Hand-over note: welding arm for small fabrication shops

I visited a catalogue house that sells complete welding sets to job shops and training centres. They want a six-axis collaborative robot arm that carries a MIG torch, and that two people can move from one welding table to the next. They expect to sell 1,500 a year. Their control box, wire feeder and tables stay as they are.

What it must do:
- Reach 1,300 mm and carry 10 kg besides the torch and its holder.
- Return to a taught point within ±0.1 mm.
- With the torch alone, move every joint at 100° a second or more between seams.
- Turn at least 300° each way at the base and at the wrist.
- Be led by hand, with buttons near the torch, and measure 100 N and 10 N·m at the tool face.
- If power fails, sink no more than 60 mm at the tool face.

Where it works: grinding dust, spatter and splashes, so IP54. Tables are bare steel, 15 mm or thicker, and customers won't drill them. It may take up 550 × 300 mm of table, anything on the base that swings included. The whole set, with torch, must stay under 60 kg. Welding current must find no way home through the arm.

What it must fit:
- Supply: 48 V, 13 A and 615 W at most, through an M23 plug, with a two-wire bus.
- Torch: 350 A, gas cooled, 38 mm body, 30 mm hose.
- Tool face: ISO 9409-1-50-4-M6, with an eight-pin M8 socket for 24 V tools.
- Pedestals that some shops already own: four M8 on a 170 mm circle, with 8 mm pins.

A dealer's fitter must reach each joint's electronics without taking the arm apart.

We are a machine builder. Our toolroom can look after only modest, short-run moulds and dies, and a small team assembles by hand.

---

**What hangs on the shoulder**

I put the torch kit at 2.4 kg, so the flange carries 12.4 kg. Level at 1,304 mm that is 12.4 × 9.81 × 1.304 = 159 N·m at the shoulder. The arm's own links add about 126 N·m by estimate, 285 in all. The elbow sees 84 N·m from the load and about 130 in all. Wrist 1 carries the load at up to 167 mm, which is 20 N·m, plus about 5 for the wrists.

A gantry would carry this easily, but to cover the same circle its frame must span 2.6 m, and two people can't move that between tables. So it is a jointed arm: base, shoulder, elbow and three wrists, with an upper arm of 612.7 mm, a forearm of 571.55 mm and 119.85 mm from the first wrist's axis to the last.

**Six joints, three sizes**

One joint size throughout would save drawings. But the gear, bearing and motor of the large joint weigh 4.6 kg, against 0.8 kg for the small one. Three large wrists would add 11.3 kg at about 1.2 m, or 133 N·m at the shoulder. Six sizes would mean six sets of tooling. I take three: large for base and shoulder, medium for the elbow, small for the wrists.

For the gear, one arcminute of backlash at the shoulder is 0.38 mm at 1,304 mm, so ordinary planetary gears are out. I buy strain wave gears. With the flexspline held and the circular spline as output they give 101:1. Frameless 48 V motors of 3.5, 1.6 and 0.5 N·m sit behind them on hollow shafts. At 80 % efficiency they give 283, 129 and 40 N·m. The large gear's average limit of 281 N·m is the lower figure there. Peaks are set at 330, 150 and 56 N·m, under the gears' 433, 204 and 70, and at 220 in the base joint. At 120°/s the large motor turns at 120 × 101 / 6 = 2,020 rpm.

A crossed roller bearing, 142 mm outside, carries the output's tilt. Two magnetic rings read motor and output. The output ring sits on a tube that comes back through the motor shaft, so both readers share one board under the lid.

**Holding still without power**

A spring lifts a pin into a three-spoked steel star on the motor shaft, and a solenoid pushes it clear while there is power. The star is gripped between two keyed plates by disc springs. In the shoulder it slips at 2 × 0.10 × 1,050 N × 0.0202 m × 101, about 430 N·m. That is 1.5 times the load, yet a hard push at full reach still moves the arm. A disc brake would hold at once, but its coil must pull back the full force of its springs. Here the star may turn 120° before a spoke meets the pin, which is 1.2° at the joint. With the arm level, the joints together let the flange drop by up to 47 mm before the pins catch, and the plates then slip further as they stop the fall.

**Castings, tubes and the joints between them**

Each housing is a barrel with a neck, open under the lid. The room round the motor sleeve runs under the solenoid's shelf and is wider than the neck's opening, so steel cores can't be drawn out. Gravity die casting in A356 with a sand core suits this shape and our short-run dies. The walls are 4, 3.5 and 3 mm, and all seats are machined. The clamp lips need the T6 temper.

Between them run drawn 6061 tubes, 108 × 4 and 85 × 2.5 mm, with turned ends bonded in and keyed so the axes stay parallel. Stiffness sets the size. The 12.4 kg bends the upper tube enough to drop the wrist 0.4 mm. The forearm's tube in that place would give 1.2 mm.

Large and medium joints close with two clamp halves over tapered lips, which a fitter can reach from outside. With 6 kN in each of the two M5 screws, 15° flanks and a friction of 0.15, the large joint is pressed together with π × 6 / tan 23.5° = 43 kN. A tilt of 330 N·m asks for 2 × 330 / 0.061 = 11 kN. Two dowels carry the turning. The wrists' 10 mm bands are too narrow for the 11 mm clamp, so they take eight radial M4 screws.

Lids are moulded in PC-ABS, with 3° of draft and a slanted rim. Shafts are turned and ground from 42CrMo4, flanges are turned from 6061, and wire plates and brake stars are laser cut. None of these needs a large tool. An O-ring in an acetal wear ring seals each turning seam, lip seals keep the grease in the gear, and foam closes the lids.

**Standing on a bare table**

To hold 330 N·m by weight alone, with 90 mm from middle to edge, the base would need 374 kg. Screw clamps need a table edge nearby. I use two switchable magnets of 10 kN between two side plates. Against tipping they give 20 kN × 0.09 m = 1,800 N·m. Against turning, with a friction of 0.15 and the magnets 147 mm from the middle, they give 441 N·m. That smaller figure is why they sit far out. A base joint set like the shoulder would nearly use it up, with a peak of 330 N·m and a brake that passes 430. As the base joint lifts nothing, its motor is limited to 441 / 2 = 220 N·m. Its brake has one disc spring of 350 N, and a steel spacer in place of the other two. So it slips at 143 N·m, or at 214 if the friction is 0.15 instead of 0.10; the longer run-out is to be tested. With the magnets off the arm can tip, so an insulated switch at each lever (bridged on a pedestal) must cut the 48 V in the foot unless both are on, and they must stay on until the arm is folded. Contacts that break 13 A, their wires past the insulation and a place out of the spatter have still to be worked out. The foot keeps the 170 mm bolt circle, so it also fits existing pedestals.

**Keeping the welding current out, and the wires in**

A laminate disc separates the torch holder from the arm. Laminate strips and insulating bushes separate the deck from the side plates. A nylon clip holds the plug on the insulated deck. The earth is a wire of its own from housing to housing.

Power, bus and earth run through the hollow shafts, where spatter can't reach them. Slip rings would lengthen each joint, so the wires twist instead. Power and earth are AWG16 as far as the elbow, and thinner behind a 6.3 A fuse there. The bus pair is AWG26. The 30 mm torch hose can't pass a 17 mm bore, so it runs outside through a guide strapped to the forearm.

At the tool, a flexure with strain gauges sits behind the ISO face. The teach ring, a spacer and the insulator follow, each screwed up from below, with its lower threads turned 30° from its upper holes. A crank then leans the torch by 33°.

**Assembly and service**

The motor and gear go in first, then the brake, encoders and board from the lid side. The modules are joined from the base outward and wired as they go on, then earthed and closed. Encoder gaps are set by gauge. Later, three to six screws open a lid, and the board and brake come out without touching the gear. In the wrists, the shaft-side plugs must first lose their housings, because the board has to slide off over the wires.

**The brief, line by line**

The switches at the magnet levers, the shorting of the windings and the laminate disc for pedestals are not in the model that follows yet; all three hold up its release.

- Reach: met, 1,304 mm from the shoulder axis to the last wrist axis.
- 10 kg besides the torch: missed for dwelling level at full reach. Shoulder and elbow need 285 and 130 N·m against 281 and 129 continuous, and a little more with the tool pointing outward. By these estimates the arm may pass through that pose slowly, as the peaks are 330 and 150 N·m, but the hose's weight and the load's overhang past the tool face have still to be added. Is that enough for the buyer? Dwelling there takes larger gears and motors, and more mass. Long gear life also assumes lower average loads, which welding with the torch alone gives.
- ±0.1 mm: to be tested.
- 100°/s with the torch alone: met, 120°/s or more. Lifting at 100°/s, the shoulder alone takes 157 × 1.75 / 0.8 = 343 W of the 615 W, and shoulder and elbow together about 480 W, both without the motors' own heat. With the full load at full reach the supply forces it slower.
- Turn: the joints allow 360° each way at base and wrists. How far the outside hose follows is to be tested, once its free length for 300° has been worked out.
- Led by hand: the teach ring has two buttons; the feel is to be tested.
- 100 N and 10 N·m: to be tested at the tool face. A range of just that wouldn't do. The torch tip is 0.46 m away, so a side force of 22 N there already uses up the 10 N·m, and the full 12.4 kg weighs 122 N. The tool board's amplifiers are therefore set for 122 + 100 = 222 N together with a tilt of 56 N·m, the wrists' peak. The gauges then see 2.22 × 45 + 5.6 × 290 = 1,724 microstrain, or 124 MPa in the 7075 flexure. At the spokes' roots, 13.75 mm from the leaf's middle instead of 9.75, that becomes 124 × 13.75 / 9.75 = 175 MPa, over a third of its yield. The notch of the 2 mm fillets and fatigue have still to be worked out. The 100 N alone make only 45 of these, so how finely they can be read is part of the test. The sensor has no overload stop, so every flexure is proof-loaded at 56 N·m.
- Sinking: missed, by estimate, with the full load level. On top of the 47 mm, and without friction in the gear, the shoulder alone slips 285 × 1.2 / (430 − 285) = 2.4°, or about 54 mm. With the torch alone the shoulder holds 126 + 31 = 157 N·m and slips 157 × 1.2 / (430 − 157) = 0.7°, or 16 mm, so the sum is still about 63 mm before the elbow's share. How much the gears' friction takes off is to be tested. When power fails, the windings of every motor but the base joint's must be shorted, to slow the fall. With about 35 mm of slip at elbow and wrist, 54 + 35 = 89 mm must shrink to 60 − 47 = 13 mm. Slip grows with the square of the speed, so the pins must catch at under √(13 / 89) = 38 % of that in free fall. If the shoulder's windings turn 50 W into heat, a guess, it sinks at 50 / 285 = 0.18 rad/s, against about 0.6 in free fall. At full speed a spoke passes every 6.6 to 9.9 ms, while a pin needs about 10 ms to rise. Whether the pins then catch, and how far the windings slow the fall, is to be tested.
- IP54: to be tested, and so is spatter on the plastic lids, rubber rings and acetal hose guide.
- Undrilled tables: the magnets need no holes; their grip on 15 mm plate is to be tested. Safe standing is missed as long as the arm can run with its magnets off.
- Table space: met, about 475 × 260 mm of the 550 × 300 mm, with levers and plug.
- Mass: 51.5 kg without the torch's hose, which leaves 8.5 kg for it; the hose is still to be weighed. Two people then carry 26 to 30 kg each. Whether that is allowed isn't shown, and grips for the folded arm aren't in the model yet.
- Welding current: paths broken at torch and base; insulation to be tested. On a shop's own pedestal the foot would stand metal to metal, so a kit in the box holds a 25 mm laminate disc to go under it. Four M8 screws, sunk 4 mm below its top, hold the disc to the pedestal. The foot's bolts and two further pins sit in blind holes, turned 30° from the pedestal's as at the torch. The plug's clip is screwed to the disc's edge.
- Supply, torch, tool face, socket and pedestal: met by size, with an M23 plug for 28 A, a 38 mm collar, a 35 mm eye for the hose, four M6 on 50 mm, an eight-pin M8 socket, and holes for four M8 and 8 mm pins on 170 mm. The controller must keep the sum under 615 W; the buyer must be asked whether the present control box can.
- Access to electronics: met, with the plug housings as noted.
- Yearly 1,500: with at most 3,000 castings from a die and 4,500 lids from a mould, these stay in the short-run class. Whether our small team can assemble so many by hand depends on the hours per arm, which nobody has reckoned yet.

The point I trust least is the wiring. A full turn over the 129 mm at the last wrist is 2,790° a metre, which needs a life test. The base lead also bends on only 29 mm at its plug, 2.6 times its own diameter. Unless the cable's maker allows that, the clip must move or the plug must be an angled one. The brake solenoid's force when hot, about 1.1 N against 0.4 to 0.6 N of spring, is an estimate still to be measured.

design.py (build123d, millimetres) builds the pieces and their assembly, and ends with product, the parts list, where each made piece names the folder of its shop programs. Its other words: bodies: what moves as one, the first standing still; joins: how the copies of a body hold; joints: a tree, each at 0 in the pose drawn; stops: copies that meet at the end of a range; couples: gears, screws, belts and cables; followers: pushed along until they touch; springs: their two ends; cables: drawn only; order: each copy with the way it comes from, and how far; show: about six seconds of the product at work; stands: false if it is held, hung or bolted down; mounted: what a wall, door or bench holds; carries: the load of its use; yearly: how many are made in a year; spec: the ratings, loads, sizes and flows of such a product; drives: what moves each axis; tools: tool points with their payload; harnesses: wires and cables with their ends, holds and runs, cut to length. Part 1 of 4:

FILE: design.py
"""Six-axis collaborative welding arm of 1300 mm reach, with its MIG torch, on a portable magnet base."""
import math
from functools import cache

from build123d import *


# ---- Axes
SHOULDER_HEIGHT = 180.7
SHOULDER_OFFSET = 176
UPPER_ARM = 612.7
ELBOW_OFFSET = 137
FOREARM = 571.55
WRIST_1_OFFSET = 135.15
WRIST_2_OFFSET = 119.85
FLANGE_OFFSET = 116.55
SWING, LIFT, BEND, PITCH, YAW, ROLL = 135, 52, -71, -17, -97, -30
GEAR_RATIO = 101  # a set of ratio 100, with its flexspline held and its circular spline as the output
ARM_AMPS, WRIST_AMPS = 13, 6.3  # the limit of the control box, and the fuse on the elbow's board

# ---- Fits and threads. Pilots, seats and press fits are finished to IT6; all screws and standoffs take thread locker.
SLIP = 0.02  # a side, on pilots
BOND = 0.05  # a side, the glue line
PRESS = 0.02  # a side
CLOSE = 0.01  # a side, where a bearing ring or an encoder ring slides on
TIGHT = 0.005  # a side, where a bearing ring is pressed on
LEAD_IN = 0.5
THREAD_PITCH = {2: 0.4, 3: 0.5, 4: 0.7, 5: 0.8, 6: 1, 8: 1.25}
CLEARANCE = {3: 3.4, 4: 4.5, 5: 5.5, 6: 6.6, 8: 9}
COUNTERBORE = {3: 6, 4: 7.5, 5: 9, 6: 11, 8: 14}
CAP_HEAD = {3: (5.5, 2.5), 4: (7, 3), 5: (8.5, 4), 6: (10, 5), 8: (13, 6)}  # across, key

# ---- Connections between modules, under the flat rings
RING_SEAT, RING_THICK, RING_GRIP = 1.3, 1.5, 0.9
LIP_INSET, THROAT_INSET, LIP_TIP, LIP_FLANK = 12.5, 16, 2.4, 15
CLAMP_WIDTH, CLAMP_GAP, CLAMP_SCREW_INSET, CLAMP_SEAT, CLAMP_WINDOW, CLAMP_THREAD = 11, 1, 7, 6, 6, 11
SPIGOT, RECESS = 2.5, 3.5
DOWEL, DOWEL_LENGTH = 5, 10
SLEEVE, RADIAL_SCREWS, RADIAL_SINK = 9.7, 8, 8.5
WEAR_RING, WEAR_PLAY = 4, 0.15

# ---- What all joint modules share
BEARING_WIDTH, SEAL_WIDTH, PRELOAD_GAP, STEADY_WIDTH, TUBE_HUB = 7, 4, 1.5, 4, 3
RETAINER, RETAINER_WALL, RETAINER_GROOVE, RETAINER_PLAY, RETAINER_ROOM = 0.8, 2.4, 0.6, 0.05, 2
KEY, KEY_LENGTH, KEY_SEAT = 3, 6, 1.8  # DIN 6885 A
GEAR_PILOT, SPLINE_PILOT, OUTER_SCREWS, INNER_SCREWS = 4, 2, 12, 16
PLATE_PLAY = 0.06  # a side, which the lip seal takes up
CORD, CORD_GROOVE, CORD_DEPTH = 1.5, 2, 1.15
BOSS_WALL, BOSS_HIGH, BOSS_STOCK = 3.5, 3.5, 1.5  # round the rear bearing
STAR_HIGH, STAR_THICK, STAR_SPOKES, SPOKE_ROOT, SPOKE_TIP = 5.2, 2, 3, 11, 2.5
SHIM, DISC_CONE, CLIP_PLAY = 1, 0.25, 0.1
KEYWAY, KEYWAY_DEPTH, TAB_PLAY, SHAFT_TURN = 4, 1.2, 0.2, 15
PIN_D, PIN_COLLAR, PIN_STEM, PIN_BORE, PIN_STROKE = 5, 10, 19, 20, 3
PIN_PLAY = 0.04  # a side; it lets the air into the blind bore
SPRING_D, SPRING_WIRE, SPRING_LENGTH, SPRING_POCKET = 3.1, 0.25, 12, 3.4
SOLENOID_POST, SOLENOID_SPAN, SOLENOID_D, SOLENOID_HIGH, SOLENOID_EAR = 15, 21, 13, 26, 1.5
SOLENOID_POLE, SOLENOID_CONE, SOLENOID_CAP, SOLENOID_LEADS = 7.5, 60, 1, 19
PLUNGER_R, PLUNGER_NOSE, PLUNGER_ROD, PLUNGER_PLAY = 3, 1.5, 1.25, 0.05
COIL_OHMS, COIL_DUTY = 18, 0.45  # the share of the time for which 12 V are on the coil while it holds
BOARD_POST, PLATE_POST, STUD = 18, 8, 6
BOARD_THICK, PLATE_THICK = 1.6, 1.5
POLE, TRACK_GAP, READER, READ_GAP = 1.28, 3.6, 0.9, 0.4  # the iC-MU's pole width, and the distance of its two rows of sensors
CODE_RING, CODE_CAP, CODE_HUB, HUB_SEAT, TUBE_FLAT = 4, 1.5, 4.5, 4.5, 0.3
SET_SCREW_EDGE, SET_SCREW_LENGTH, SET_SCREW_ANGLE = 1.8, 6, 250
WIRE_SLOT, LEAD_HOLE, TIE_HIGH, TIE_FINGER, BELL_MOUTH = 5, 6.5, 4, 18, 2
EARTH_INSET, EARTH_EAR, EARTH_LUG, EARTH_WASHER = 7.5, 10, 0.8, 0.5
CLINCH_HOLE, CLINCH_SHANK, CLINCH_D, CLINCH_HIGH = 4.2, 0.9, 6.3, 1.5
LID_WALL, LID_DRAFT, BEAD_HIGH, BEAD_PROUD, GASKET, GASKET_GAP = 2.2, 3, 4.5, 1.6, 2, 1.3
PANEL_WIDTH, PANEL_TOP, PANEL_PROUD = 20, 37, 0.5


def tan(degrees):
    return math.tan(math.radians(degrees))


def polar(r, degrees, z=0):
    return (r * math.cos(math.radians(degrees)), r * math.sin(math.radians(degrees)), z)


class Size:
    """One size of joint module. Its axis is z, with the lid above and the output below; the neck points to +x at z = 0.
    plugs: x, y and turn of the board's sockets for power (shaft side, neck side), bus (the same), motor and brake.
    discs: outside and inside diameter, thickness, newtons and number of the brake's nested disc springs.
    earth_arms: the wire plate's arms that carry the earth screws of the shaft's and the neck's side.
    pole_pairs: of the master tracks of the motor's and the output's encoder ring."""

    def __init__(self, **sizes):
        vars(self).update(sizes)
        self.clamped = self.band > CLAMP_WIDTH
        self.face = self.mouth - self.band / 2
        self.nose = self.face - SPIGOT if self.clamped else self.mouth - self.band + 0.5
        self.gear_face = self.mouth + self.disc
        self.spline_top = self.gear_face + self.spline_width
        self.brim_top = self.ledge - self.plate
        self.cord_r = (self.plate_cord + CORD) / 2
        self.brim_r = self.cord_r - CORD_GROOVE
        self.race_top = self.brim_top - self.brim
        self.race_low = self.race_top - self.race_width
        self.stack_low = self.ledge + 1.5 + self.coil
        self.stack_top = self.stack_low + self.stack
        self.lead_height = self.stack_top + 2
        self.front_bearing = self.gear_face + GEAR_PILOT - BEARING_WIDTH
        self.front_seal = self.front_bearing - PRELOAD_GAP - SEAL_WIDTH
        self.hub = self.nose - TUBE_HUB
        self.rear_seal = self.ledge + 2.5
        self.cam_low = self.gear_face + GEAR_PILOT + 1
        self.cam_top = self.spline_top + 3
        self.seat_r, self.collar_r = self.shaft_r + 1.5, self.shaft_r + 2.5
        self.cam_seat = self.cam_low + 1.2
        self.cam_key = (self.cam_seat + self.cam_top) / 2
        self.ceiling = self.deck - BEARING_WIDTH
        self.roof = self.ceiling + self.wall
        self.rear_bearing = self.ceiling + RETAINER_ROOM
        self.spacer = self.rear_bearing + BEARING_WIDTH
        self.star = self.deck + STAR_HIGH
        self.top_plate = self.star + STAR_THICK
        across, _, thick, _, count = self.discs
        self.shim_r = math.ceil(across + 0.5) / 2
        self.disc_heights = [self.top_plate + SHIM + k * thick for k in range(count)]
        self.clip_seat = self.disc_heights[-1] + thick + DISC_CONE
        self.board = self.deck + BOARD_POST
        tracks = [pairs * POLE / math.pi for pairs in self.pole_pairs]
        motor_reader, output_reader = (round(4 * (track - TRACK_GAP / 2)) / 4 for track in tracks)
        self.readers = ((0, motor_reader), (-output_reader, 0))
        self.code_r = [math.ceil(track + TRACK_GAP / 2) for track in tracks]
        self.cap = CODE_CAP * (tracks[0] - 1.5 * TRACK_GAP < self.shaft_r)  # the inner track then lies over the shaft's end
        self.motor_ring = self.board - READER - READ_GAP - CODE_RING - self.cap
        self.shaft_top = self.motor_ring + CODE_RING - 0.5
        self.steady = self.shaft_top - STEADY_WIDTH
        self.output_ring = self.board + BOARD_THICK + READER + READ_GAP
        self.wire_plate = self.board + BOARD_THICK + PLATE_POST
        self.board_r = self.post_r + 3.8
        self.way_x = self.brake_r - 2  # the board is cut away beyond this for the wires
        self.post_spots = [polar(self.post_r, a) for a in self.posts]
        # A lug's wire leaves along x: toward the shaft, or across its arm toward the neck
        self.earths = [Rot(0, 0, arm) * Pos(self.post_r - EARTH_INSET, 0) * Rot(0, 0, turn) for arm, turn in zip(self.earth_arms, (180, -90))]
        self.outer_angles = [self.posts[0] + k * 360 / OUTER_SCREWS for k in range(OUTER_SCREWS)]
        self.outer_spots = [polar(self.outer_r, a) for a in self.outer_angles]
        steps = INNER_SCREWS + 2 * self.clamped  # two places are left for the dowels
        angles = [(k + (not self.clamped) / 2) * 360 / steps for k in range(steps)]
        self.inner_spots = [polar(self.inner_r, a) for a in angles if a % 180]
        self.dowel_spots = [(self.inner_r, 0, 0), (-self.inner_r, 0, 0)]
        self.brake = Rot(0, 0, self.brake_angle) * Pos(self.brake_r, 0, self.deck)
        self.solenoid_posts = [self.brake * Pos(0, side * SOLENOID_SPAN / 2) for side in (1, -1)]


LARGE = Size(
    name="Large", r=75, mouth=-82, neck=82, band=12, rim=60, slant=16, rim_shift=0, top=90, lean=5, crown=11,
    post_r=66, posts=(30, 90, 150, 210, 270, 330), lid_posts=(25, 20, 15, 15, 20, 25),
    wall=4, pilot=44, disc=7, ledge=-26, deck=31, brake_r=61, brake_angle=120, star_hub=22.5,
    pitch_r=40, spline_r=56, spline_width=20, gear_r=71, race_width=19, brim=3, plate=5,
    screw=5, screw_length=35, inner_r=50, inner_seat=-82.5, outer_r=65.5, plate_cord=120, discs=(46, 35.5, 0.7, 350, 3),
    stator_r=52, gap_r=31, stack=34, coil=6, shaft_r=17.5, bearing_r=23.5, clip=1.5, groove=1,
    track_r=16, front_seal_r=21, rear_seal_r=23.5, steady_r=13.5, tube_r=10, waist_r=10.3, bore_r=8.5, pole_pairs=(64, 64), bundle=4.2, grommet=14, arch=33,
    plugs=((-35, -6, 90), (42, 0, 90), (-35, 7, 90), (46, 13, 90), (12, -38, -70), (-22, 38, 30)), earth_arms=(150, 30))
MEDIUM = Size(
    name="Medium", r=58, mouth=-62.5, neck=62.5, band=12, rim=45, slant=17, rim_shift=0, top=72, lean=4, crown=10,
    post_r=49.5, posts=(45, 135, 225, 315), lid_posts=(15, 10, 10, 15),
    wall=3.5, pilot=32.5, disc=5.5, ledge=-19, deck=21, brake_r=45, brake_angle=105, star_hub=19,
    pitch_r=32, spline_r=42.5, spline_width=15, gear_r=55, race_width=15, brim=2.5, plate=4,
    screw=4, screw_length=30, inner_r=37, inner_seat=-64, outer_r=50, plate_cord=90, discs=(39.5, 30.5, 0.6, 280, 2),
    stator_r=41, gap_r=25, stack=21.5, coil=4.5, shaft_r=15, bearing_r=21, clip=1.5, groove=0.7,
    track_r=14, front_seal_r=18.5, rear_seal_r=21, steady_r=10.5, tube_r=7.5, waist_r=7.8, bore_r=6, pole_pairs=(64, 32), bundle=3.2, grommet=10, arch=27,
    plugs=((-33, -6, 180), (32, 1, 90), (-33, 7, 90), (35, 13, 90), (30.5, -15, -45), (-7.5, 28, 15)), earth_arms=(135, 45))
SMALL = Size(
    name="Small", r=45, mouth=-55, neck=54.85, band=10, rim=32, slant=19, rim_shift=0.8, top=59, lean=0, crown=9,
    post_r=36.5, posts=(60, 180, 300), lid_posts=(10, 10, 10),
    wall=3, pilot=39, disc=4.5, ledge=-20, deck=12, brake_r=33.5, brake_angle=120, star_hub=14,
    pitch_r=21.5, spline_r=32, spline_width=12, gear_r=41.5, race_width=11.5, brim=2, plate=4,
    screw=3, screw_length=25, inner_r=27, inner_seat=-57, outer_r=37.7, plate_cord=66, discs=(31.7, 20.4, 0.4, 80, 2),
    stator_r=30, gap_r=19, stack=14, coil=4, shaft_r=10, bearing_r=16, clip=1.2, groove=0.5,
    track_r=9, front_seal_r=13, rear_seal_r=16, steady_r=7.5, tube_r=5, waist_r=5.8, bore_r=3.75, pole_pairs=(32, 32), bundle=2.6, grommet=10, arch=24,
    plugs=((-21, -10, 180), (23, 0, 0), (-29, -10, 90), (23, 9.5, 90), (20.5, -15.5, -60), (-9.5, 16.5, 30)), earth_arms=(180, 60))
LONG_NECK = WRIST_1_OFFSET + SMALL.mouth - SMALL.band
ELBOW_LEG = ELBOW_OFFSET + MEDIUM.mouth - MEDIUM.band

# ---- Arm tubes
UPPER_R, UPPER_WALL = 54, 4
FORE_R, FORE_WALL = 42.5, 2.5
SOCKET, SOCKET_SKIM, PLUG_WALL = 25, 0.5, 3  # bonded lap of the tube ends
TUBE_KEY, TUBE_KEY_PROUD, TUBE_KEYWAY, TUBE_KEYWAY_LENGTH = 5, 0.8, 1, 10  # a key clocks each end while the glue cures
UPPER_FLARE, UPPER_COLLAR, FORE_FLARE, FORE_COLLAR = 35, 20, 33, 16  # from the middle of the band to the tube
UPPER_START = LARGE.neck + LARGE.band / 2
UPPER_END = UPPER_ARM - MEDIUM.neck - MEDIUM.band / 2
FORE_START = ELBOW_LEG + MEDIUM.band / 2
FORE_END = FOREARM - SMALL.neck - SMALL.band / 2
UPPER_TUBE = UPPER_END - UPPER_START - UPPER_FLARE - UPPER_COLLAR
FORE_TUBE = FORE_END - FORE_START - FORE_FLARE - FORE_COLLAR

# ---- Foot
FOOT_R, FOOT_RIM, FOOT_CONE = 95, 17, 77
FOOT_TOP = SHOULDER_HEIGHT + LARGE.face
FOOT_BOLT_R, FOOT_BOLT_HOLE, FOOT_SEAT, FOOT_PIN = 85, 8.5, 13, 8
POCKET_FLOOR, POCKET_R, POCKET_OPEN = 21, 8.5, 48
HOLLOW_R, HOLLOW_HIGH, GLAND_WALL = 69, 70, 8
SCALLOP_REACH, SCALLOP_LEAN = 88, 16
SCALLOPS = ((0, 58), (180, 58), (67.5, 23), (112.5, 23), (247.5, 23), (292.5, 23))  # direction, radius
CABLE_EXIT, CABLE_D, NOTCH = 45, 11, 13
FOOT_BOLTS = [polar(FOOT_BOLT_R, 45 + 90 * k) for k in range(4)]
FOOT_PINS = [polar(FOOT_BOLT_R, a) for a in (90, 270)]
EARTH_SPOTS, EARTH_THREAD = [(-24, side * 24, HOLLOW_HIGH + GLAND_WALL) for side in (-1, 1)], 5  # for the lead's core and the arm's wire

# ---- Portable base
BASE_HEIGHT, DECK_LENGTH, DECK_THICK = 130, 200, 15
DECK_WIDTH, DECK_EAVE, CHEEK_THICK = 210, 4, 15
CHEEK_LENGTH, CHEEK_EAR, CHEEK_SHOULDER, VEE_WIDTH, VEE_HIGH = 368, 58, 140, 110, 45
STRIP_THICK, BUSH_D, BUSH_COLLAR, BUSH_THICK = 1, 8, 18, 1  # they keep the welding current out of the arm
CHEEK_HIGH = BASE_HEIGHT - DECK_THICK - STRIP_THICK
DECK_SCREWS, DECK_SINK = (-85, -55, 55, 85), 9
DECK_WASHER, DECK_WASHER_THICK, DECK_SHANK, DECK_THREAD = 17, 3, 20, 16  # 9 kN stretch a screw 0.06 mm and put 53 MPa on its bush
MAGNET_X, MAGNET_WIDTH, MAGNET_HIGH, MAGNET_CAP = 147, 70, 62, 24
MAGNET_LENGTH = DECK_WIDTH - 2 * CHEEK_THICK
MAGNET_SCREWS = [(x, z) for x in (-25, 25) for z in (15, 42)]
PLUG_R, PLUG_GLAND, PLUG_KEY, PLUG_BARREL, PLUG_LENGTH, PLUG_FLUTES = 12.5, 14, 24, 46, 70, 8
CLIP_WIDTH, CLIP_WALL, CLIP_TABS, CLIP_REACH, CLIP_TAIL, CLIP_WASHER, CLIP_THREAD = 16, 1.2, 2.5, 21, 6, 1, 10  # the plug's clip on the deck's rear edge

# ---- Tool end; z = 0 is the flange face, to ISO 9409-1-50-4-M6
ISO_R, ISO_SPIGOT_R, ISO_RECESS_R, ISO_DEPTH, ISO_PIN = 25, 31.5, 15.75, 6.5, 6
TOOL_EDGE = FLANGE_OFFSET + SMALL.mouth - SMALL.band
SENSOR_SEAT, SENSOR_THICK, SENSOR_HUB, SENSOR_RIM, SPOKE, SPOKE_FILLET = 18, 10, 16, 32, 6, 2
LEAF_AT, LEAF_THICK, LEAF_LENGTH, LEAF_SLOT = 29, 1.5, 24, 3
SENSOR_SPOKES, SENSOR_POSTS = (0, 120, 240), (60, 180, 300)
SENSOR_SCREW_R, HUB_SCREW_R, HUB_PILOT, GAUGE_R, GAUGE, SENSOR_PIN = 35.5, 12, 4, 20, 5, 4
RIM_SPOTS = [polar(SENSOR_SCREW_R, 30 + 60 * k) for k in range(6)]
HUB_SPOTS = [polar(HUB_SCREW_R, 30 + 60 * k) for k in range(6)]
SENSOR_HUB_PINS = [polar(HUB_SCREW_R, a) for a in SENSOR_POSTS]
SENSOR_RIM_PINS = [polar(SENSOR_SCREW_R, a) for a in (45, 195)]
TOOL_POSTS = [polar(SENSOR_SCREW_R, a) for a in SENSOR_POSTS]
TOOL_BOARD, TOOL_BOARD_R, TOOL_BOARD_FLAT = SENSOR_SEAT + SENSOR_THICK + PLATE_POST, 38.6, 25
TOOL_PLUGS = ((-29, -7, 0), (-25, 4, 90), (24, -19.5, 180), (18, 8.5, 0), (-13.5, 24, 30), (-13.5, -24, 150))  # power, bus, socket, three gauges
TOOL_EARTH = Pos(TOOL_POSTS[0]) * Pos(0, 0, TOOL_BOARD + BOARD_THICK) * Rot(0, 0, 255)
SOCKET_HEIGHT, SOCKET_FLAT, SOCKET_END, SOCKET_NUT, SOCKET_NUT_HIGH = 34, 44, 8, 10, 2.5
TOOL_CORD = 61
TOOL_TIE, TIE_BRIDGE, PEG_REACH, PEG_PITCH, PEG_D = (10, 0), 4, 7.18, 2.5, 1.7  # the pegs are those of the Nano-Fit socket

# ---- Torch kit
TEACH_R, TEACH_LENGTH, TEACH_BORE, BUTTON_DROP, BUTTON_FLAT, TEACH_CABLE = 41, 48, 12.5, 24, 39.5, 3.5
SPACER_R, SPACER_LENGTH = 34, 78
INSULATOR_R, INSULATOR_LENGTH = 36, 36
HOLDER_R, HOLDER_THICK = 34, 12
STACK_GRIP, STACK_SPIGOT, STACK_TURN, WASHER, WASHER_SINK = 12, 3, 30, 1.6, 12.5
STACK_POCKET_R, STACK_RIB, METAL_THREAD, LAMINATE_THREAD = 31, 11, 10, 15
STACK_PIN, STACK_PIN_DEPTH, HOLDER_PIN, HOLDER_PIN_DEPTH = 165, 7, 4, 6
HOLDER_DOWEL = polar(ISO_R, STACK_PIN + 3 * STACK_TURN)
HOLDER_DROP = TEACH_LENGTH + SPACER_LENGTH + INSULATOR_LENGTH
TORCH_ANGLE, TORCH_CROSSING, TORCH_GRIP = 33, 325, 95  # the torch crosses the tool axis, and is gripped this far behind
TORCH_R, TORCH_TIP, TORCH_TAIL, HOSE_D = 19, 255, 150, 30
COLLAR_R, COLLAR_THICK, COLLAR_TAIL, COLLAR_SCREWS = 29, 24, 62, (39, 53)
CRANK_THICK, CRANK_SCREWS, CRANK_SINK = 16, (-7, 7), 3
CRANK_PINS, COLLAR_PINS = ((-14, 0, 0), (14, 0, 0)), ((-34, 4, 0), (-58, -4, 0))
GUIDE_AT, GUIDE_REACH, GUIDE_THICK, GUIDE_R, GUIDE_BORE, GUIDE_SCREW, GUIDE_THREAD = 190, 98, 25, 40, 17.5, 32, 12
STRAP_WIDTH, STRAP_THICK, STRAP_BED, SADDLE = 16, 0.8, 50, 20

ABOVE = (Align.CENTER, Align.CENTER, Align.MIN)
BELOW = (Align.CENTER, Align.CENTER, Align.MAX)
SIDEWAYS = Location(Plane.YZ)  # z along a module's neck
OVER = Rot(180, 0, 0)


# ---- Features that many pieces use
def section(corners):
    """A section in the XZ plane. A corner is (r, z); a third number is its chamfer or, if negative, its radius."""
    with BuildSketch(Plane.XZ) as half:
        with BuildLine():
            Polyline(*[c[:2] for c in corners], close=True)
        make_face()
        for r, z, size in (c for c in corners if len(c) == 3):
            corner = half.vertices().sort_by_distance((r, z, 0))[0]
            chamfer(corner, size) if size > 0 else fillet(corner, -size)
    return half.sketch


def ring_profile(bore_r, r, high, edge=0):
    return [(*c, edge) if edge else c for c in ((bore_r, 0), (r, 0), (r, high), (bore_r, high))]


def turned(corners):
    with BuildPart() as piece:
        revolve(section(corners), Axis.Z)
    return piece.part


def tap_drill_depth(d, depth):
    return depth + 2 * THREAD_PITCH[d]


@cache
def tapped(d, depth):
    """A blind tapped hole, from z = 0 downward."""
    with BuildPart() as hole:
        Cylinder(d / 2, depth, align=BELOW)
        Cylinder((d - THREAD_PITCH[d]) / 2, tap_drill_depth(d, depth), align=BELOW)
    return hole.part


def raised(spots, z):
    return [(x, y, z) for x, y, _ in spots]


def slanted(z, degrees):
    """A plane through z on the axis that rises toward the neck."""
    return Plane(Pos(0, 0, z) * Rot(0, -degrees, 0))


def cord_groove(r, z):
    """Corners of an O-ring groove in a round face, going up."""
    low, high = z - CORD_GROOVE / 2, z + CORD_GROOVE / 2
    return [(r, low), (r - CORD_DEPTH, low), (r - CORD_DEPTH, high), (r, high)]


def retainer_groove(r, way, top):
    """Corners of the groove for a retaining ring that bears on a face at top, going up. way: 1 in a bore, -1 on a shaft."""
    root, low = r + way * RETAINER_GROOVE, top - RETAINER
    return [(r, low), (root, low), (root, top + RETAINER_PLAY), (r, top + RETAINER_PLAY)]


def key_place(r, z):
    """The floor of a key's pocket, on the -x side of a round piece."""
    return Pos(-r, 0, z) * Rot(0, -90, 0)


def key_outline():
    with BuildSketch() as outline:
        SlotOverall(KEY_LENGTH, KEY)
    return outline.sketch


def lip(s, z, way):
    """Corners of the tapered lip that a clamp grips, from its face at z out to the edge of the band."""
    root = LIP_TIP + (THROAT_INSET - LIP_INSET) * tan(LIP_FLANK)
    return [(s.r - LIP_INSET, z, 0.3), (s.r - LIP_INSET, z + way * LIP_TIP), (s.r - THROAT_INSET, z + way * root), (s.r - THROAT_INSET, z + way * s.band / 2)]


def quarter(r, centre, u, v):
    return Edge.make_three_point_arc(centre + u * r, centre + (u + v).normalized() * r, centre + v * r)


def round_end(r, centre, u, v):
    return Face(Wire([quarter(r, centre, a, b) for a, b in ((u, v), (v, -u), (-u, -v), (-v, u))]))


def blend(r, side, end, neck, fullness=2.2):
    """A quarter of the conic blend from a barrel's end at z = end to its neck's end at x = neck, and its edge on the flank."""
    y, z, arc = side * r, math.copysign(r, end), (1, math.sqrt(0.5), 1)
    rows = [[(r, 0, end), (r, y, end), (0, y, end)], [(r, 0, z), (r, y, z), (0, y, 0)], [(neck, 0, z), (neck, y, z), (neck, y, 0)]]
    weights = [1, fullness, 1]
    return Face.make_bezier_surface(rows, [[a * b for a in arc] for b in weights]), Edge.make_bezier(*[row[2] for row in rows], weights=weights)


X, Y, Z = Vector(1, 0, 0), Vector(0, 1, 0), Vector(0, 0, 1)


@cache
def tee(r, low, high, neck, straight=0):
    """A barrel along z that flows into a neck of the same diameter along x, which may run on straight."""
    back = [Edge.make_three_point_arc((0, r, z), (-r, 0, z), (0, -r, z)) for z in (low, high)]
    faces = [Face.extrude(back[0], Z * (high - low)), round_end(r, X * (neck + straight), Y, Z)]
    faces += [Face.extrude(edge, X * straight) for edge in round_end(r, X * neck, Y, Z).edges() if straight]
    faces += [Face(Wire([edge, quarter(r, Z * z, X, Y), quarter(r, Z * z, X, -Y)])) for edge, z in zip(back, (low, high))]
    for side in (1, -1):
        (under, under_edge), (over, over_edge) = blend(r, side, low, neck), blend(r, side, high, neck)
        faces += [under, over, Face(Wire([under_edge, over_edge, Edge.make_line((0, side * r, low), (0, side * r, high))]))]
    return Solid(Shell(faces)).fix()


@cache
def knee(r, leg):
    """Two legs, along z and x, round on the outside of the corner and blended on the inside."""
    back = Edge.make_three_point_arc(Y * r, -X * r, -Y * r)
    faces = [Face.revolve(back, 90, Axis((0, 0, 0), (0, -1, 0))), round_end(r, X * leg, Y, Z), round_end(r, Z * leg, X, Y)]
    for side in (1, -1):
        inside, edge = blend(r, side, leg, leg)
        flank = Y * side * r
        faces += [inside, Face(Wire([edge, Edge.make_line(flank, flank + X * leg), Edge.make_line(flank, flank + Z * leg)]))]
        faces += [Face.extrude(quarter(r, Vector(), Y * side, -X), Z * leg), Face.extrude(quarter(r, Vector(), Y * side, -Z), X * leg)]
    return Solid(Shell(faces)).fix()


def port_bore(s):
    return s.pilot - 2


@cache
def port(s):
    """The end of a neck that takes the next module or tube; z = 0 is the edge of the band."""
    with BuildPart() as end:
        if s.clamped:
            face = s.band / 2
            revolve(section([(port_bore(s), 0), (port_bore(s), face - RECESS), (s.pilot, face - RECESS), (s.pilot, face, LEAD_IN), *lip(s, face, -1)]), Axis.Z)
        else:
            seat = s.r - RING_SEAT
            revolve(section([(s.pilot, 0), (seat, 0), (seat, SLEEVE), (s.pilot, SLEEVE, LEAD_IN)]), Axis.Z)
            with Locations(*radial_places(s.band / 2, seat)):
                CounterSinkHole(CLEARANCE[4] / 2, RADIAL_SINK / 2, 6, 90)
    return end.part


def radial_places(z, r):
    return [Rot(0, 0, k * 360 / RADIAL_SCREWS) * Pos(r, 0, z) * SIDEWAYS for k in range(RADIAL_SCREWS)]


def dowel_holes(s, face):
    return [face * Pos(spot) for spot in s.dowel_spots]


def gear_thread(s):
    return s.screw_length - (s.ledge - s.race_low) + 1.5


def housing_skin(s, neck):
    """A longer neck leaves the blend as it is, and with it the rim under the lid."""
    return tee(s.r, s.mouth, s.top + 5, s.neck, neck - s.neck)


@cache
def housing_room(s, neck):
    """The cored room round the motor sleeve, open to the lid and the neck."""
    flange = s.r - s.wall + 1 if s.clamped else neck - 4
    sleeve, boss, floor = s.stator_r + s.wall, s.bearing_r + BOSS_WALL, s.ledge + s.wall + 1
    with BuildPart() as room:
        add(tee(s.r - s.wall, s.mouth, s.top + 6, s.neck, neck - s.neck))
        split(bisect_by=Plane.YZ.offset(flange), keep=Keep.BOTTOM)
        with BuildSketch(Plane.YZ.offset(flange - 1)):
            Circle(port_bore(s))
        extrude(amount=neck + 30 - flange)
        # Gear chamber, motor sleeve, rear wall and bearing boss
        revolve(section([(0, s.mouth - 1), (s.r - 0.3, s.mouth - 1), (s.r - 0.3, floor), (sleeve, floor, -2), (sleeve, s.deck), (s.stator_r, s.deck), (s.stator_r - 1, s.roof, -1.5), (boss + 1, s.roof, -1.5),
                         (boss, s.deck + BOSS_HIGH + BOSS_STOCK, -1), (0, s.deck + BOSS_HIGH + BOSS_STOCK)]), Axis.Z, mode=Mode.SUBTRACT)
        # Ribs: low ones for the gear screws, high ones under the posts and the brake; their cast fillets are left out
        for angle in s.outer_angles:
            high = angle % 360 in (*s.posts, s.brake_angle)
            with BuildSketch(Plane.XY.offset(s.ledge).rotated((0, 0, angle))):
                Circle(s.r - 1)
                with Locations((s.stator_r + 1, 0)):
                    Rectangle(s.r, s.screw + 6, align=(Align.MIN, Align.CENTER), mode=Mode.INTERSECT)
            extrude(amount=s.deck + 1 - s.ledge if high else gear_thread(s) + 5, mode=Mode.SUBTRACT)
        # Shelf for the solenoid's posts
        with BuildSketch(Plane.XY.offset(s.deck + 1).rotated((0, 0, s.brake_angle))):
            Circle(s.r - 1)
            Circle(s.stator_r - 1, mode=Mode.SUBTRACT)
            Rectangle(s.r, SOLENOID_SPAN + 9, align=(Align.MIN, Align.CENTER), mode=Mode.INTERSECT)
        extrude(amount=-12, mode=Mode.SUBTRACT)
        # Guard that keeps the wires off the brake star
        with BuildSketch(Plane.XY.offset(s.deck - 3)):
            Circle(s.brake_r + 1.5)
            Circle(s.stator_r, mode=Mode.SUBTRACT)
            Rectangle(s.r, 30, align=(Align.MIN, Align.CENTER), mode=Mode.INTERSECT)
        extrude(amount=3, mode=Mode.SUBTRACT)
        with BuildSketch(Plane.XY.offset(s.deck)):
            Circle(s.brake_r + 1.5)
            Circle(s.brake_r - 1.2, mode=Mode.SUBTRACT)
            Rectangle(s.r, 30, align=(Align.MIN, Align.CENTER), mode=Mode.INTERSECT)
        extrude(amount=11, mode=Mode.SUBTRACT)
        # Post to which the wires are tied
        with Locations((s.brake_r + 0.5, 5, s.deck - 2)):
            Box(3, 6, BOARD_POST + TIE_HIGH + 5, align=ABOVE, mode=Mode.SUBTRACT)
    return room.solids().sort_by(SortBy.VOLUME)[-1]


def housing_bore(s):
    """Seats of wear ring, gear, stator and rear bearing, from the mouth inward. A lip and a retaining ring hold that bearing both ways."""
    seat = s.bearing_r + CLOSE
    return [(s.gear_r + 1, s.mouth), (s.gear_r + 0.7, s.mouth + 0.3), (s.gear_r + 0.7, s.mouth + WEAR_RING), (s.gear_r, s.mouth + WEAR_RING, 0.3), (s.gear_r, s.ledge),
            (s.stator_r + BOND, s.ledge, LEAD_IN), (s.stator_r + BOND, s.stack_top), (s.stator_r - 1, s.stack_top), (s.stator_r - 1, s.ceiling),
            (seat, s.ceiling, 0.3), *retainer_groove(seat, 1, s.rear_bearing), (seat, s.spacer), (s.bearing_r - 2, s.spacer), (s.bearing_r - 2, s.deck + BOSS_HIGH + 2 * BOSS_STOCK)]


@cache
def make_housing(s, neck):
    with BuildPart() as housing:
        add(housing_skin(s, neck))
        add(housing_room(s, neck), mode=Mode.SUBTRACT)
        split(bisect_by=slanted(s.rim, s.slant), keep=Keep.BOTTOM)
        revolve(section([(0, s.mouth), *housing_bore(s), (0, housing_bore(s)[-1][1])]), Axis.Z, mode=Mode.SUBTRACT)
        with Locations(Pos(neck, 0, 0) * SIDEWAYS):
            add(port(s))
        if s.clamped:
            with Locations(*dowel_holes(s, Pos(neck + s.band / 2, 0, 0) * SIDEWAYS)):
                Hole(DOWEL / 2 + SLIP, 7)
        with Locations(*raised(s.outer_spots, s.ledge)):
            add(tapped(s.screw, gear_thread(s)), rotation=(180, 0, 0), mode=Mode.SUBTRACT)
        # The bearing's boss is faced, as the brake's lower plate runs just over it
        with Locations((0, 0, s.deck + BOSS_HIGH)):
            Cylinder(s.bearing_r + 2 * BOSS_WALL, 2 * BOSS_STOCK, align=ABOVE, mode=Mode.SUBTRACT)
        # Spot faces and threads for the posts
        with Locations(*raised(s.post_spots, s.deck), *s.solenoid_posts):
            Cylinder(3.5, 3, align=ABOVE, mode=Mode.SUBTRACT)
            add(tapped(3, STUD + 1), mode=Mode.SUBTRACT)
        # Bore of the brake pin
        with Locations(s.brake):
            Cylinder(PIN_COLLAR / 2 + 0.5, 3, align=ABOVE, mode=Mode.SUBTRACT)
            Cylinder(PIN_D / 2, PIN_BORE, align=BELOW, mode=Mode.SUBTRACT)
            Cone(PIN_D / 2, PIN_D / 2 + LEAD_IN, LEAD_IN, align=BELOW, mode=Mode.SUBTRACT)
        # Way for the motor leads
        with Locations(Pos(s.stator_r - 4, 0, s.lead_height) * SIDEWAYS):
            Cylinder(LEAD_HOLE / 2, s.wall + 5, align=ABOVE, mode=Mode.SUBTRACT)
    return housing.part


@cache
def elbow_room():
    s = MEDIUM
    with BuildPart() as room:
        add(knee(s.r - s.wall, ELBOW_LEG))
        for end in (Plane.XY, Plane.YZ):
            split(bisect_by=end.offset(ELBOW_LEG - 6), keep=Keep.BOTTOM)
        with BuildSketch(Plane.XY.offset(ELBOW_LEG - 7), Plane.YZ.offset(ELBOW_LEG - 7)):
            Circle(port_bore(s))
        extrude(amount=37)
        # Finger to which the wires are tied
        with Locations((ELBOW_LEG - TIE_FINGER / 2, 0, -port_bore(s) - 0.2)):
            Box(TIE_FINGER, 6, 3, align=BELOW, mode=Mode.SUBTRACT)
    return room.part


@cache
def make_elbow():
    s = MEDIUM
    with BuildPart() as elbow:
        add(knee(s.r, ELBOW_LEG))
        add(elbow_room(), mode=Mode.SUBTRACT)
        for end in (Pos(0, 0, ELBOW_LEG), Pos(ELBOW_LEG, 0, 0) * SIDEWAYS):
            with Locations(end):
                add(port(s))
            with Locations(*dowel_holes(s, end * Pos(0, 0, s.band / 2))):
                Hole(DOWEL / 2 + SLIP, 7)
    return elbow.part


# ---- Lids and seals
@cache
def lid_body(s, inset, top, lean, crown):
    """A drafted drum, centred on the slanted rim, under a leaning top with a round edge."""
    radius = lambda z: s.r + 0.3 - inset - (z - s.rim) * tan(LID_DRAFT)
    with BuildPart() as drum:
        with Locations((s.r * tan(s.slant) * tan(LID_DRAFT), 0, 0)):
            Cone(radius(0), radius(2 * s.r), 2 * s.r, align=ABOVE)
        split(bisect_by=slanted(top, lean), keep=Keep.BOTTOM)
        fillet(drum.faces().filter_by(GeomType.PLANE).sort_by(Axis.Z)[-1].edges(), crown)
    return drum.part


def lid_seats(s):
    """Where the lid's bosses rest on their standoffs."""
    return [(x, y, s.wire_plate + PLATE_THICK + post) for (x, y, _), post in zip(s.post_spots, s.lid_posts)]


def lid_panel(s):
    with BuildPart() as panel:
        add(lid_body(s, -PANEL_PROUD, PANEL_TOP, 0, 0.3))
        with BuildSketch(Plane.YZ.offset(-s.r - 5)):
            Trapezoid(PANEL_WIDTH + 2 * PANEL_TOP * tan(LID_DRAFT), PANEL_TOP + 1, 90 - LID_DRAFT, align=(Align.CENTER, Align.MIN))
        extrude(amount=10, mode=Mode.INTERSECT)
    return panel.part


@cache
def lid_outside(s):
    with BuildPart() as outside:
        add(lid_body(s, 0, s.top, s.lean, s.crown))
        add(lid_body(s, -BEAD_PROUD, s.rim + BEAD_HIGH, s.slant, 1.2))
        if s is SMALL:  # a raised panel on the high side
            add(lid_panel(s))
        # Screw recesses, open toward the edge
        for angle, seat in zip(s.posts, lid_seats(s)):
            with BuildSketch(Plane(Pos(seat) * Rot(0, 0, angle)).offset(LID_WALL)):
                SlotCenterPoint((7, 0), (0, 0), 6.4)
            extrude(amount=15, taper=-LID_DRAFT, mode=Mode.SUBTRACT)
    return outside.part


@cache
def lid_room(s):
    with BuildPart() as room:
        add(lid_body(s, LID_WALL, s.top - LID_WALL, s.lean, s.crown - LID_WALL))
        for angle, seat in zip(s.posts, lid_seats(s)):
            with BuildSketch(Plane(Pos(seat) * Rot(0, 0, angle))):
                SlotCenterPoint((7, 0), (0, 0), 10)
            extrude(amount=15, taper=-LID_DRAFT, mode=Mode.SUBTRACT)
    return room.part


@cache
def make_lid(s):
    with BuildPart() as lid:
        add(lid_outside(s))
        add(lid_room(s), mode=Mode.SUBTRACT)
        split(bisect_by=slanted(s.rim, s.slant).offset(GASKET_GAP), keep=Keep.TOP)
        with Locations(*lid_seats(s)):
            Cylinder(CLEARANCE[3] / 2, LID_WALL, align=ABOVE, mode=Mode.SUBTRACT)
    return lid.part


def gasket_radii(s):
    """Half axes of the gasket's outer and inner edge."""
    return [(r / math.cos(math.radians(s.slant)), r) for r in (s.r + 0.5, s.r - 2.6)]


@cache
def make_gasket(s):
    outer, inner = gasket_radii(s)
    with BuildPart() as gasket:
        with BuildSketch():
            Ellipse(*outer)
            Ellipse(*inner, mode=Mode.SUBTRACT)
        extrude(amount=GASKET)
    return gasket.part


@cache
def make_flat_ring(s):
    seat, half = s.r - RING_SEAT, s.band / 2 - 0.1
    return turned([(seat - RING_GRIP, -half), (seat + RING_THICK, -half, -0.5), (seat + RING_THICK, half, -0.5), (seat - RING_GRIP, half)])


def wear_ring_profile(s):
    bore, r = s.gear_r - 1 + WEAR_PLAY, s.gear_r + 0.7 + 2 * PRESS
    return [(bore, 0, LEAD_IN), (r, 0), (r, WEAR_RING, 0.4), (bore, WEAR_RING)]


@cache
def make_wear_ring(s):
    """The output flange's greased O-ring runs in it and seals the turning seam. A light press keeps it in for assembly; after that it is captive between its shoulder and the next link."""
    return turned(wear_ring_profile(s))


def clamp_profile(s):
    bore, root, half = s.r - THROAT_INSET + 0.5, s.r - LIP_INSET + 0.5, CLAMP_WIDTH / 2
    mouth, floor = (LIP_TIP + (s.r - LIP_INSET - r) * tan(LIP_FLANK) for r in (bore, root))
    return [(bore, -half), (s.r - RING_SEAT, -half, 0.3), (s.r - RING_SEAT, half, 0.3), (bore, half), (bore, mouth), (root, floor), (root, -floor), (bore, -mouth)]


@cache
def make_clamp_half(s):
    screw = s.r - CLAMP_SCREW_INSET
    with BuildPart() as clamp:
        revolve(section(clamp_profile(s)), Axis.Z)
        split(bisect_by=Plane.XZ.offset(-CLAMP_GAP), keep=Keep.BOTTOM)
        with Locations(Pos(screw, CLAMP_SEAT, 0) * Rot(-90, 0, 0)):
            Cylinder(COUNTERBORE[5] / 2, s.r, align=ABOVE, mode=Mode.SUBTRACT)
            Hole(CLEARANCE[5] / 2, CLAMP_SEAT)
        with BuildSketch(Plane.YZ.offset(screw)):
            SlotCenterPoint((CLAMP_SEAT + 11, 0), (CLAMP_SEAT + 4, 0), CLAMP_WINDOW)
        extrude(amount=CLAMP_SCREW_INSET, mode=Mode.SUBTRACT)
        with Locations(Pos(-screw, CLAMP_GAP, 0) * Rot(90, 0, 0)):
            add(tapped(5, CLAMP_THREAD), mode=Mode.SUBTRACT)
    return clamp.part


# ---- Inside a joint module
def output_flange_profile(s):
    rim, pilot, seal = s.gear_r - 1, s.pitch_r + 1 - SLIP, s.front_seal
    top, seat, spring = s.gear_face + GEAR_PILOT, s.bearing_r + CLOSE, s.front_bearing - PRELOAD_GAP
    if s.clamped:
        outside = [(s.pilot - SLIP, s.face), *lip(s, s.face, 1), (rim, s.mouth, 0.3)]
    else:
        shoulder = s.mouth - s.band + SLEEVE
        outside = [(s.pilot - SLIP, shoulder), (rim, shoulder)]
    return [(s.waist_r + 1.4, s.hub), (s.waist_r + 5, s.hub, LEAD_IN), (s.waist_r + 5, s.nose), (s.pilot - SLIP, s.nose, LEAD_IN), *outside,
            *cord_groove(rim, s.mouth + WEAR_RING / 2), (rim, s.gear_face, LEAD_IN), (pilot, s.gear_face),
            *cord_groove(pilot, s.gear_face + GEAR_PILOT / 2), (pilot, top, 0.3), (seat, top, LEAD_IN), (seat, spring),
            (s.front_seal_r, spring, 0.3), (s.front_seal_r, seal), (s.track_r + 1, seal), (s.track_r + 1, seal - 1),
            (s.waist_r + 0.2, seal - 1), (s.waist_r + 0.2, s.hub + 1.5, 0.3), (s.waist_r + 1.4, s.hub + 1.5)]


@cache
def make_output_flange(s):
    with BuildPart() as flange:
        revolve(section(output_flange_profile(s)), Axis.Z)
        with Locations(*raised(s.inner_spots, s.inner_seat)):
            Hole(CLEARANCE[s.screw] / 2)
            Cylinder(COUNTERBORE[s.screw] / 2, 10, align=BELOW, mode=Mode.SUBTRACT)
        if s.clamped:
            with Locations(*raised(s.dowel_spots, s.face)):
                Cylinder(DOWEL / 2, 6, align=ABOVE, mode=Mode.SUBTRACT)
        else:
            with Locations(*radial_places(s.face, s.pilot)):
                add(tapped(4, 7), mode=Mode.SUBTRACT)
    return flange.part


def cable_tube_profile(s):
    """Pressed into the output flange; its far end runs in the steady bearing, just under the encoder ring. The wires leave over a bell mouth."""
    seat, top, press, journal = s.front_seal - 1, s.output_ring + HUB_SEAT, s.waist_r + 0.2 + PRESS, s.tube_r - CLOSE / 2
    return [(s.bore_r, s.hub, -BELL_MOUTH), (s.waist_r + 1.2, s.hub), (s.waist_r + 1.2, s.hub + 1.5), (press, s.hub + 1.5), (press, seat - 0.5), (s.waist_r, seat),
            (s.waist_r, s.steady - 1), (journal, s.steady - 1), (journal, top, 0.3), (s.bore_r, top, 0.2)]


@cache
def make_cable_tube(s):
    with BuildPart() as tube:
        revolve(section(cable_tube_profile(s)), Axis.Z)
        # Flat for the set screw of the encoder ring
        with Locations((0, s.tube_r - TUBE_FLAT, s.output_ring)):
            Box(2 * s.tube_r, 1, HUB_SEAT, align=(Align.CENTER, Align.MIN, Align.MIN), mode=Mode.SUBTRACT)
    return tube.part


def motor_shaft_profile(s):
    """The bearings pass freely over the seal's track and the brake's seat on the way to their own."""
    low, top, rear, bore = s.front_seal - 0.4, s.shaft_top, s.rear_bearing, s.steady_r - 0.5
    front, seat, root, brake = s.front_bearing + BEARING_WIDTH, s.seat_r - CLOSE, s.shaft_r - s.groove, s.shaft_r - CLOSE
    under, over, journal, steady = s.clip_seat - CLIP_PLAY, s.clip_seat + s.clip, s.shaft_r + TIGHT, s.steady_r - TIGHT
    return [(bore, low), (s.track_r, low, LEAD_IN), (s.track_r, s.front_bearing), (journal, s.front_bearing, 0.3), (journal, front), (seat, front, 0.3),
            *retainer_groove(seat, -1, s.cam_seat), (seat, s.cam_top), (s.collar_r, s.cam_top, LEAD_IN), (s.collar_r, s.stack_low - 1),
            (s.seat_r - SLIP, s.stack_low - 1), (s.seat_r - SLIP, rear, 0.3), (journal, rear), (journal, s.spacer), (brake, s.spacer + 1),
            (brake, under), (root, under), (root, over), (brake, over), (brake, top, 0.3), (steady, top, 0.3), (steady, s.steady), (bore, s.steady)]


@cache
def make_motor_shaft(s):
    with BuildPart() as shaft:
        revolve(section(motor_shaft_profile(s)), Axis.Z)
        # Keyway for the tabs of the brake plates and the set screw of the encoder ring
        with BuildSketch(Plane.YZ.offset(KEYWAY_DEPTH - s.shaft_r)):
            SlotCenterPoint((0, s.board), (0, s.star - SHIM), KEYWAY)
        extrude(amount=-2 * KEYWAY_DEPTH, mode=Mode.SUBTRACT)
        # Pocket for the wave generator's key
        extrude(key_place(s.seat_r - KEY_SEAT, s.cam_key) * key_outline(), KEY, mode=Mode.SUBTRACT)
    return shaft.part


def bearing_spacer_profile(s):
    return ring_profile(s.shaft_r + 0.1, s.shaft_r + 1.9, s.star - SHIM - s.spacer)


@cache
def make_bearing_spacer(s):
    """Through it the brake's springs clamp the rear bearing's inner ring to the shaft's shoulder."""
    return turned(bearing_spacer_profile(s))


def seal_plate_profile(s):
    rim, hub, seat, relief = s.gear_r - PLATE_PLAY, s.rear_seal_r + 3, s.rear_seal - SEAL_WIDTH, s.ledge - 3
    return [(s.collar_r + 0.5, relief), (s.brim_r, relief), (s.brim_r, s.brim_top), (rim, s.brim_top), (rim, s.ledge, 0.4),
            (hub, s.ledge), (hub, s.rear_seal, LEAD_IN), (s.rear_seal_r, s.rear_seal, LEAD_IN), (s.rear_seal_r, seat), (s.collar_r + 0.5, seat)]


@cache
def make_seal_plate(s):
    with BuildPart() as plate:
        revolve(section(seal_plate_profile(s)), Axis.Z)
        # The O-ring lies inside the bolt circle, so that no grease reaches the holes
        with BuildSketch(Plane.XY.offset(s.brim_top)):
            Circle(s.cord_r + CORD_GROOVE / 2)
            Circle(s.cord_r - CORD_GROOVE / 2, mode=Mode.SUBTRACT)
        extrude(amount=CORD_DEPTH, mode=Mode.SUBTRACT)
        with Locations(*raised(s.outer_spots, s.ledge)):
            Hole(CLEARANCE[s.screw] / 2)
    return plate.part


@cache
def make_brake_star(s):
    """Light and springy, of strip at 48 HRC: stopped from full speed it takes 0.45 J with 850 N and 1250 MPa at most."""
    hub, tip = s.star_hub, s.brake_r - 2.6
    with BuildPart() as star:
        with BuildSketch() as outline:
            Circle(hub)
            with PolarLocations(0, STAR_SPOKES, 180 / STAR_SPOKES):
                Polygon((0, -SPOKE_ROOT / 2), (tip, -SPOKE_TIP / 2), (tip, SPOKE_TIP / 2), (0, SPOKE_ROOT / 2), align=None)
            fillet([v for v in outline.vertices() if math.hypot(v.X, v.Y) > hub + 1], 0.8)
            fillet([v for v in outline.vertices() if math.hypot(v.X, v.Y) < hub + 1 and abs(v.Y) > 0.1], 6)
            Circle(s.shaft_r + 0.15, mode=Mode.SUBTRACT)
        extrude(amount=STAR_THICK)
    return star.part


@cache
def make_brake_plate(s):
    """Keyed to the shaft by its tab; it drives the star by friction."""
    with BuildPart() as plate:
        with BuildSketch() as outline:
            Circle(s.shim_r)
            Circle(s.shaft_r + 0.15, mode=Mode.SUBTRACT)
            with Locations((-s.shaft_r, 0)):
                Rectangle(2 * (KEYWAY_DEPTH - TAB_PLAY), KEYWAY - 2 * TAB_PLAY)
            fillet([v for v in outline.vertices() if abs(v.Y) > 0.1], TAB_PLAY)
        extrude(amount=SHIM)
    return plate.part


@cache
def make_brake_spacer(s):
    """In the base joint it takes the place of all disc springs but one."""
    return turned(ring_profile(s.shaft_r + 0.15, s.shim_r, s.disc_heights[-1] - s.disc_heights[0]))


def brake_pin_profile():
    """Raised, it is guided over 16 mm and struck 6 mm above the bore, whose edge then bears 80 MPa. The spring lies in the stem."""
    stem, collar, top, pocket = PIN_D / 2 - PIN_PLAY, STAR_HIGH - 0.5, SOLENOID_POST - PIN_STROKE, SPRING_LENGTH - PIN_BORE
    return [(0, pocket + SPRING_POCKET / 2 * tan(20)), (SPRING_POCKET / 2, pocket), (SPRING_POCKET / 2, -PIN_STEM), (stem, -PIN_STEM, 0.3), (stem, 0, -0.5), (PIN_COLLAR / 2, 0, 0.3),
            (PIN_COLLAR / 2, collar, 0.3), (2, collar, -0.5), (2, top, 0.2), (0, top)]


@cache
def make_brake_pin():
    return turned(brake_pin_profile())


@cache
def make_brake_spring():
    return turned(ring_profile(SPRING_D / 2 - SPRING_WIRE, SPRING_D / 2, SPRING_LENGTH))

@cache
def make_drive_board(s):
    with BuildPart() as board:
        with BuildSketch():
            Circle(s.board_r)
            Circle(s.tube_r + 0.7, mode=Mode.SUBTRACT)
            with Locations((s.way_x + 10, 0)):
                RectangleRounded(20, 30, 2, mode=Mode.SUBTRACT)
            with Locations(Rot(0, 0, s.brake_angle) * Pos(s.brake_r + 2.5, 0)):
                RectangleRounded(20, SOLENOID_SPAN + 8, 4, mode=Mode.SUBTRACT)
            with Locations(*s.post_spots):
                Circle(1.6, mode=Mode.SUBTRACT)
        extrude(amount=BOARD_THICK)
    return board.part


@cache
def make_wire_plate(s):
    hub = s.tube_r + 8
    with BuildPart() as plate:
        with BuildSketch() as outline:
            Circle(hub)
            for angle in s.posts:
                with Locations(Rot(0, 0, angle) * Pos(s.post_r / 2, 0)):
                    SlotCenterToCenter(s.post_r, 7.4)
            fillet([v for v in outline.vertices() if math.hypot(v.X, v.Y) < hub + 1 and abs(v.Y) > 0.1], 3)
            # Ears for the clinch nuts of the earth screws
            with Locations(*s.earths):
                Circle(EARTH_EAR / 2)
                Circle(CLINCH_HOLE / 2, mode=Mode.SUBTRACT)
            Circle(s.grommet / 2, mode=Mode.SUBTRACT)
            # The wires slip out sideways, with their plugs on
            Rectangle(hub + 1, WIRE_SLOT, align=(Align.MIN, Align.CENTER), mode=Mode.SUBTRACT)
            with Locations(*s.post_spots):
                Circle(CLEARANCE[3] / 2, mode=Mode.SUBTRACT)
        extrude(amount=PLATE_THICK)
    return plate.part


# ---- Foot
def foot_profile():
    s, floor = LARGE, HOLLOW_HIGH + GLAND_WALL
    return [(HOLLOW_R, 0), (FOOT_R, 0, LEAD_IN), (FOOT_R, FOOT_RIM, -10), (s.r, FOOT_CONE, -20), (s.r, FOOT_TOP - s.band / 2, 0.3), *lip(s, FOOT_TOP, -1)[::-1],
            (s.pilot + SLIP, FOOT_TOP, LEAD_IN), (s.pilot + SLIP, floor, -1), (10, floor), (10, HOLLOW_HIGH), (HOLLOW_R, HOLLOW_HIGH, -2)]


def bolt_pocket():
    """The open vee round a foot bolt, about the bolt's axis."""
    apex = -POCKET_R / math.sin(math.radians(POCKET_OPEN))
    with BuildSketch() as vee:
        Polygon((apex, 0), (apex + 32, -32 * tan(POCKET_OPEN)), (apex + 32, 32 * tan(POCKET_OPEN)), align=None)
        fillet(vee.vertices(), POCKET_R)
    return vee.sketch


def locating_slot():
    with BuildSketch() as slot:
        with Locations(FOOT_PINS[1]):
            SlotCenterToCenter(2, FOOT_PIN + 2 * SLIP, rotation=90)
    return slot.sketch


def cable_notch():
    with BuildSketch(Plane.YZ.offset(HOLLOW_R)) as notch:
        SlotCenterToCenter(NOTCH, NOTCH, rotation=90)
    return notch.sketch


@cache
def make_foot():
    with BuildPart() as foot:
        revolve(section(foot_profile()), Axis.Z)
        # Scallops between the bolt and pin bosses follow the cone
        for angle, r in SCALLOPS:
            with BuildSketch():
                with Locations(polar(SCALLOP_REACH - r, angle)):
                    Circle(r)
            way = Vector(polar(-tan(SCALLOP_LEAN), angle, 1))
            extrude(amount=(HOLLOW_HIGH - 3) * way.length, dir=way.normalized(), mode=Mode.SUBTRACT)
        for k, spot in enumerate(FOOT_BOLTS):
            extrude(Pos(0, 0, POCKET_FLOOR) * Pos(spot) * Rot(0, 0, 45 + 90 * k) * bolt_pocket(), FOOT_TOP, mode=Mode.SUBTRACT)
        with Locations(*raised(FOOT_BOLTS, POCKET_FLOOR)):
            CounterBoreHole(FOOT_BOLT_HOLE / 2, COUNTERBORE[8] / 2, POCKET_FLOOR - FOOT_SEAT, POCKET_FLOOR)
        with Locations(*raised(LARGE.dowel_spots, FOOT_TOP)):
            Hole(DOWEL / 2 + SLIP, 7)
        # One round and one long locating hole
        with BuildSketch():
            with Locations(FOOT_PINS[0]):
                Circle(FOOT_PIN / 2 + SLIP)
            add(locating_slot())
        extrude(amount=9, mode=Mode.SUBTRACT)
        extrude(cable_notch(), FOOT_R, mode=Mode.SUBTRACT)
        with Locations(*EARTH_SPOTS):
            add(tapped(4, EARTH_THREAD), mode=Mode.SUBTRACT)
    return foot.part


# ---- Arm tubes and their bonded ends; an end's z = 0 is the middle of its band
def tube_profile(r, wall, length):
    seat = r - wall + SOCKET_SKIM
    return [(seat, 0, LEAD_IN), (r, 0), (r, length), (seat, length, LEAD_IN), (seat, length - SOCKET - 1), (r - wall, length - SOCKET - 2), (r - wall, SOCKET + 2), (seat, SOCKET + 1)]


@cache
def make_tube(r, wall, length):
    with BuildPart() as tube:
        revolve(section(tube_profile(r, wall, length)), Axis.Z)
        # Two keyways in line keep the axes at the tube's ends parallel
        with Locations((0, 0, 0), (0, 0, length - TUBE_KEYWAY_LENGTH)):
            Box(r - wall + SOCKET_SKIM + TUBE_KEYWAY, KEY + SLIP, TUBE_KEYWAY_LENGTH, align=(Align.MIN, Align.CENTER, Align.MIN), mode=Mode.SUBTRACT)
    return tube.part


def tube_key_place(r, wall, length):
    return Rot(0, 0, 180) * key_place(r - wall + SOCKET_SKIM + TUBE_KEY_PROUD - KEY, length + TUBE_KEY)


def tube_end_profile(s, r, wall, length):
    edge, plug = s.band / 2, r - wall + SOCKET_SKIM - BOND
    wide = s.r - r > 10
    flare = [(s.r, edge, 0.3), (s.r, edge + (6 if wide else 3), -4), (r, length - (6 if wide else 3), -10), (r, length), (plug, length), (plug, length + SOCKET, LEAD_IN)]
    if not s.clamped:
        return [(s.pilot - 6, 0.5 - edge, LEAD_IN), (s.pilot - SLIP, 0.5 - edge, LEAD_IN), (s.pilot - SLIP, SLEEVE - edge), (s.pilot + 3, SLEEVE - edge), (s.pilot + 4.5, edge),
                *flare, (plug - PLUG_WALL, length + SOCKET), (plug - PLUG_WALL, edge + 5), (s.pilot - 6, edge)]
    return [(s.pilot - 4, -SPIGOT, LEAD_IN), (s.pilot - SLIP, -SPIGOT, LEAD_IN), (s.pilot - SLIP, 0), *lip(s, 0, 1), *flare,
            (plug - PLUG_WALL, length + SOCKET), (plug - PLUG_WALL, min(length - 4, 20)), (s.pilot - 4, 11)]


@cache
def make_tube_end(s, r, wall, length):
    with BuildPart() as end:
        revolve(section(tube_end_profile(s, r, wall, length)), Axis.Z)
        extrude(tube_key_place(r, wall, length) * key_outline(), KEY, mode=Mode.SUBTRACT)
        if s.clamped:
            with Locations(*s.dowel_spots):
                Cylinder(DOWEL / 2, 6, align=ABOVE, mode=Mode.SUBTRACT)
        else:
            with Locations(*radial_places(0, s.pilot)):
                Cylinder(2, 7, align=BELOW, mode=Mode.SUBTRACT)
    return end.part


# ---- Tool end with its force sensor
def tool_housing_profile():
    s = SMALL
    return [(ISO_SPIGOT_R + 0.3, ISO_DEPTH, 0.3), (s.r, ISO_DEPTH, 2.5), (s.r, TOOL_EDGE), (s.pilot, TOOL_EDGE), (s.pilot, SENSOR_SEAT), (ISO_SPIGOT_R + 0.3, SENSOR_SEAT, LEAD_IN)]


@cache
def make_tool_housing():
    with BuildPart() as housing:
        revolve(section(tool_housing_profile()), Axis.Z)
        with Locations((0, 0, TOOL_EDGE)):
            add(port(SMALL))
        with Locations(*raised(RIM_SPOTS, SENSOR_SEAT)):
            add(tapped(3, 7), mode=Mode.SUBTRACT)
        with Locations(*raised(SENSOR_RIM_PINS, SENSOR_SEAT)):
            Cylinder(SENSOR_PIN / 2, 6, align=BELOW, mode=Mode.SUBTRACT)
        with Locations(Pos(SOCKET_FLAT, 0, SOCKET_HEIGHT) * SIDEWAYS):
            Cylinder(6.5, 2, align=ABOVE, mode=Mode.SUBTRACT)
            Hole(4, 7)  # M8 x 1
    return housing.part
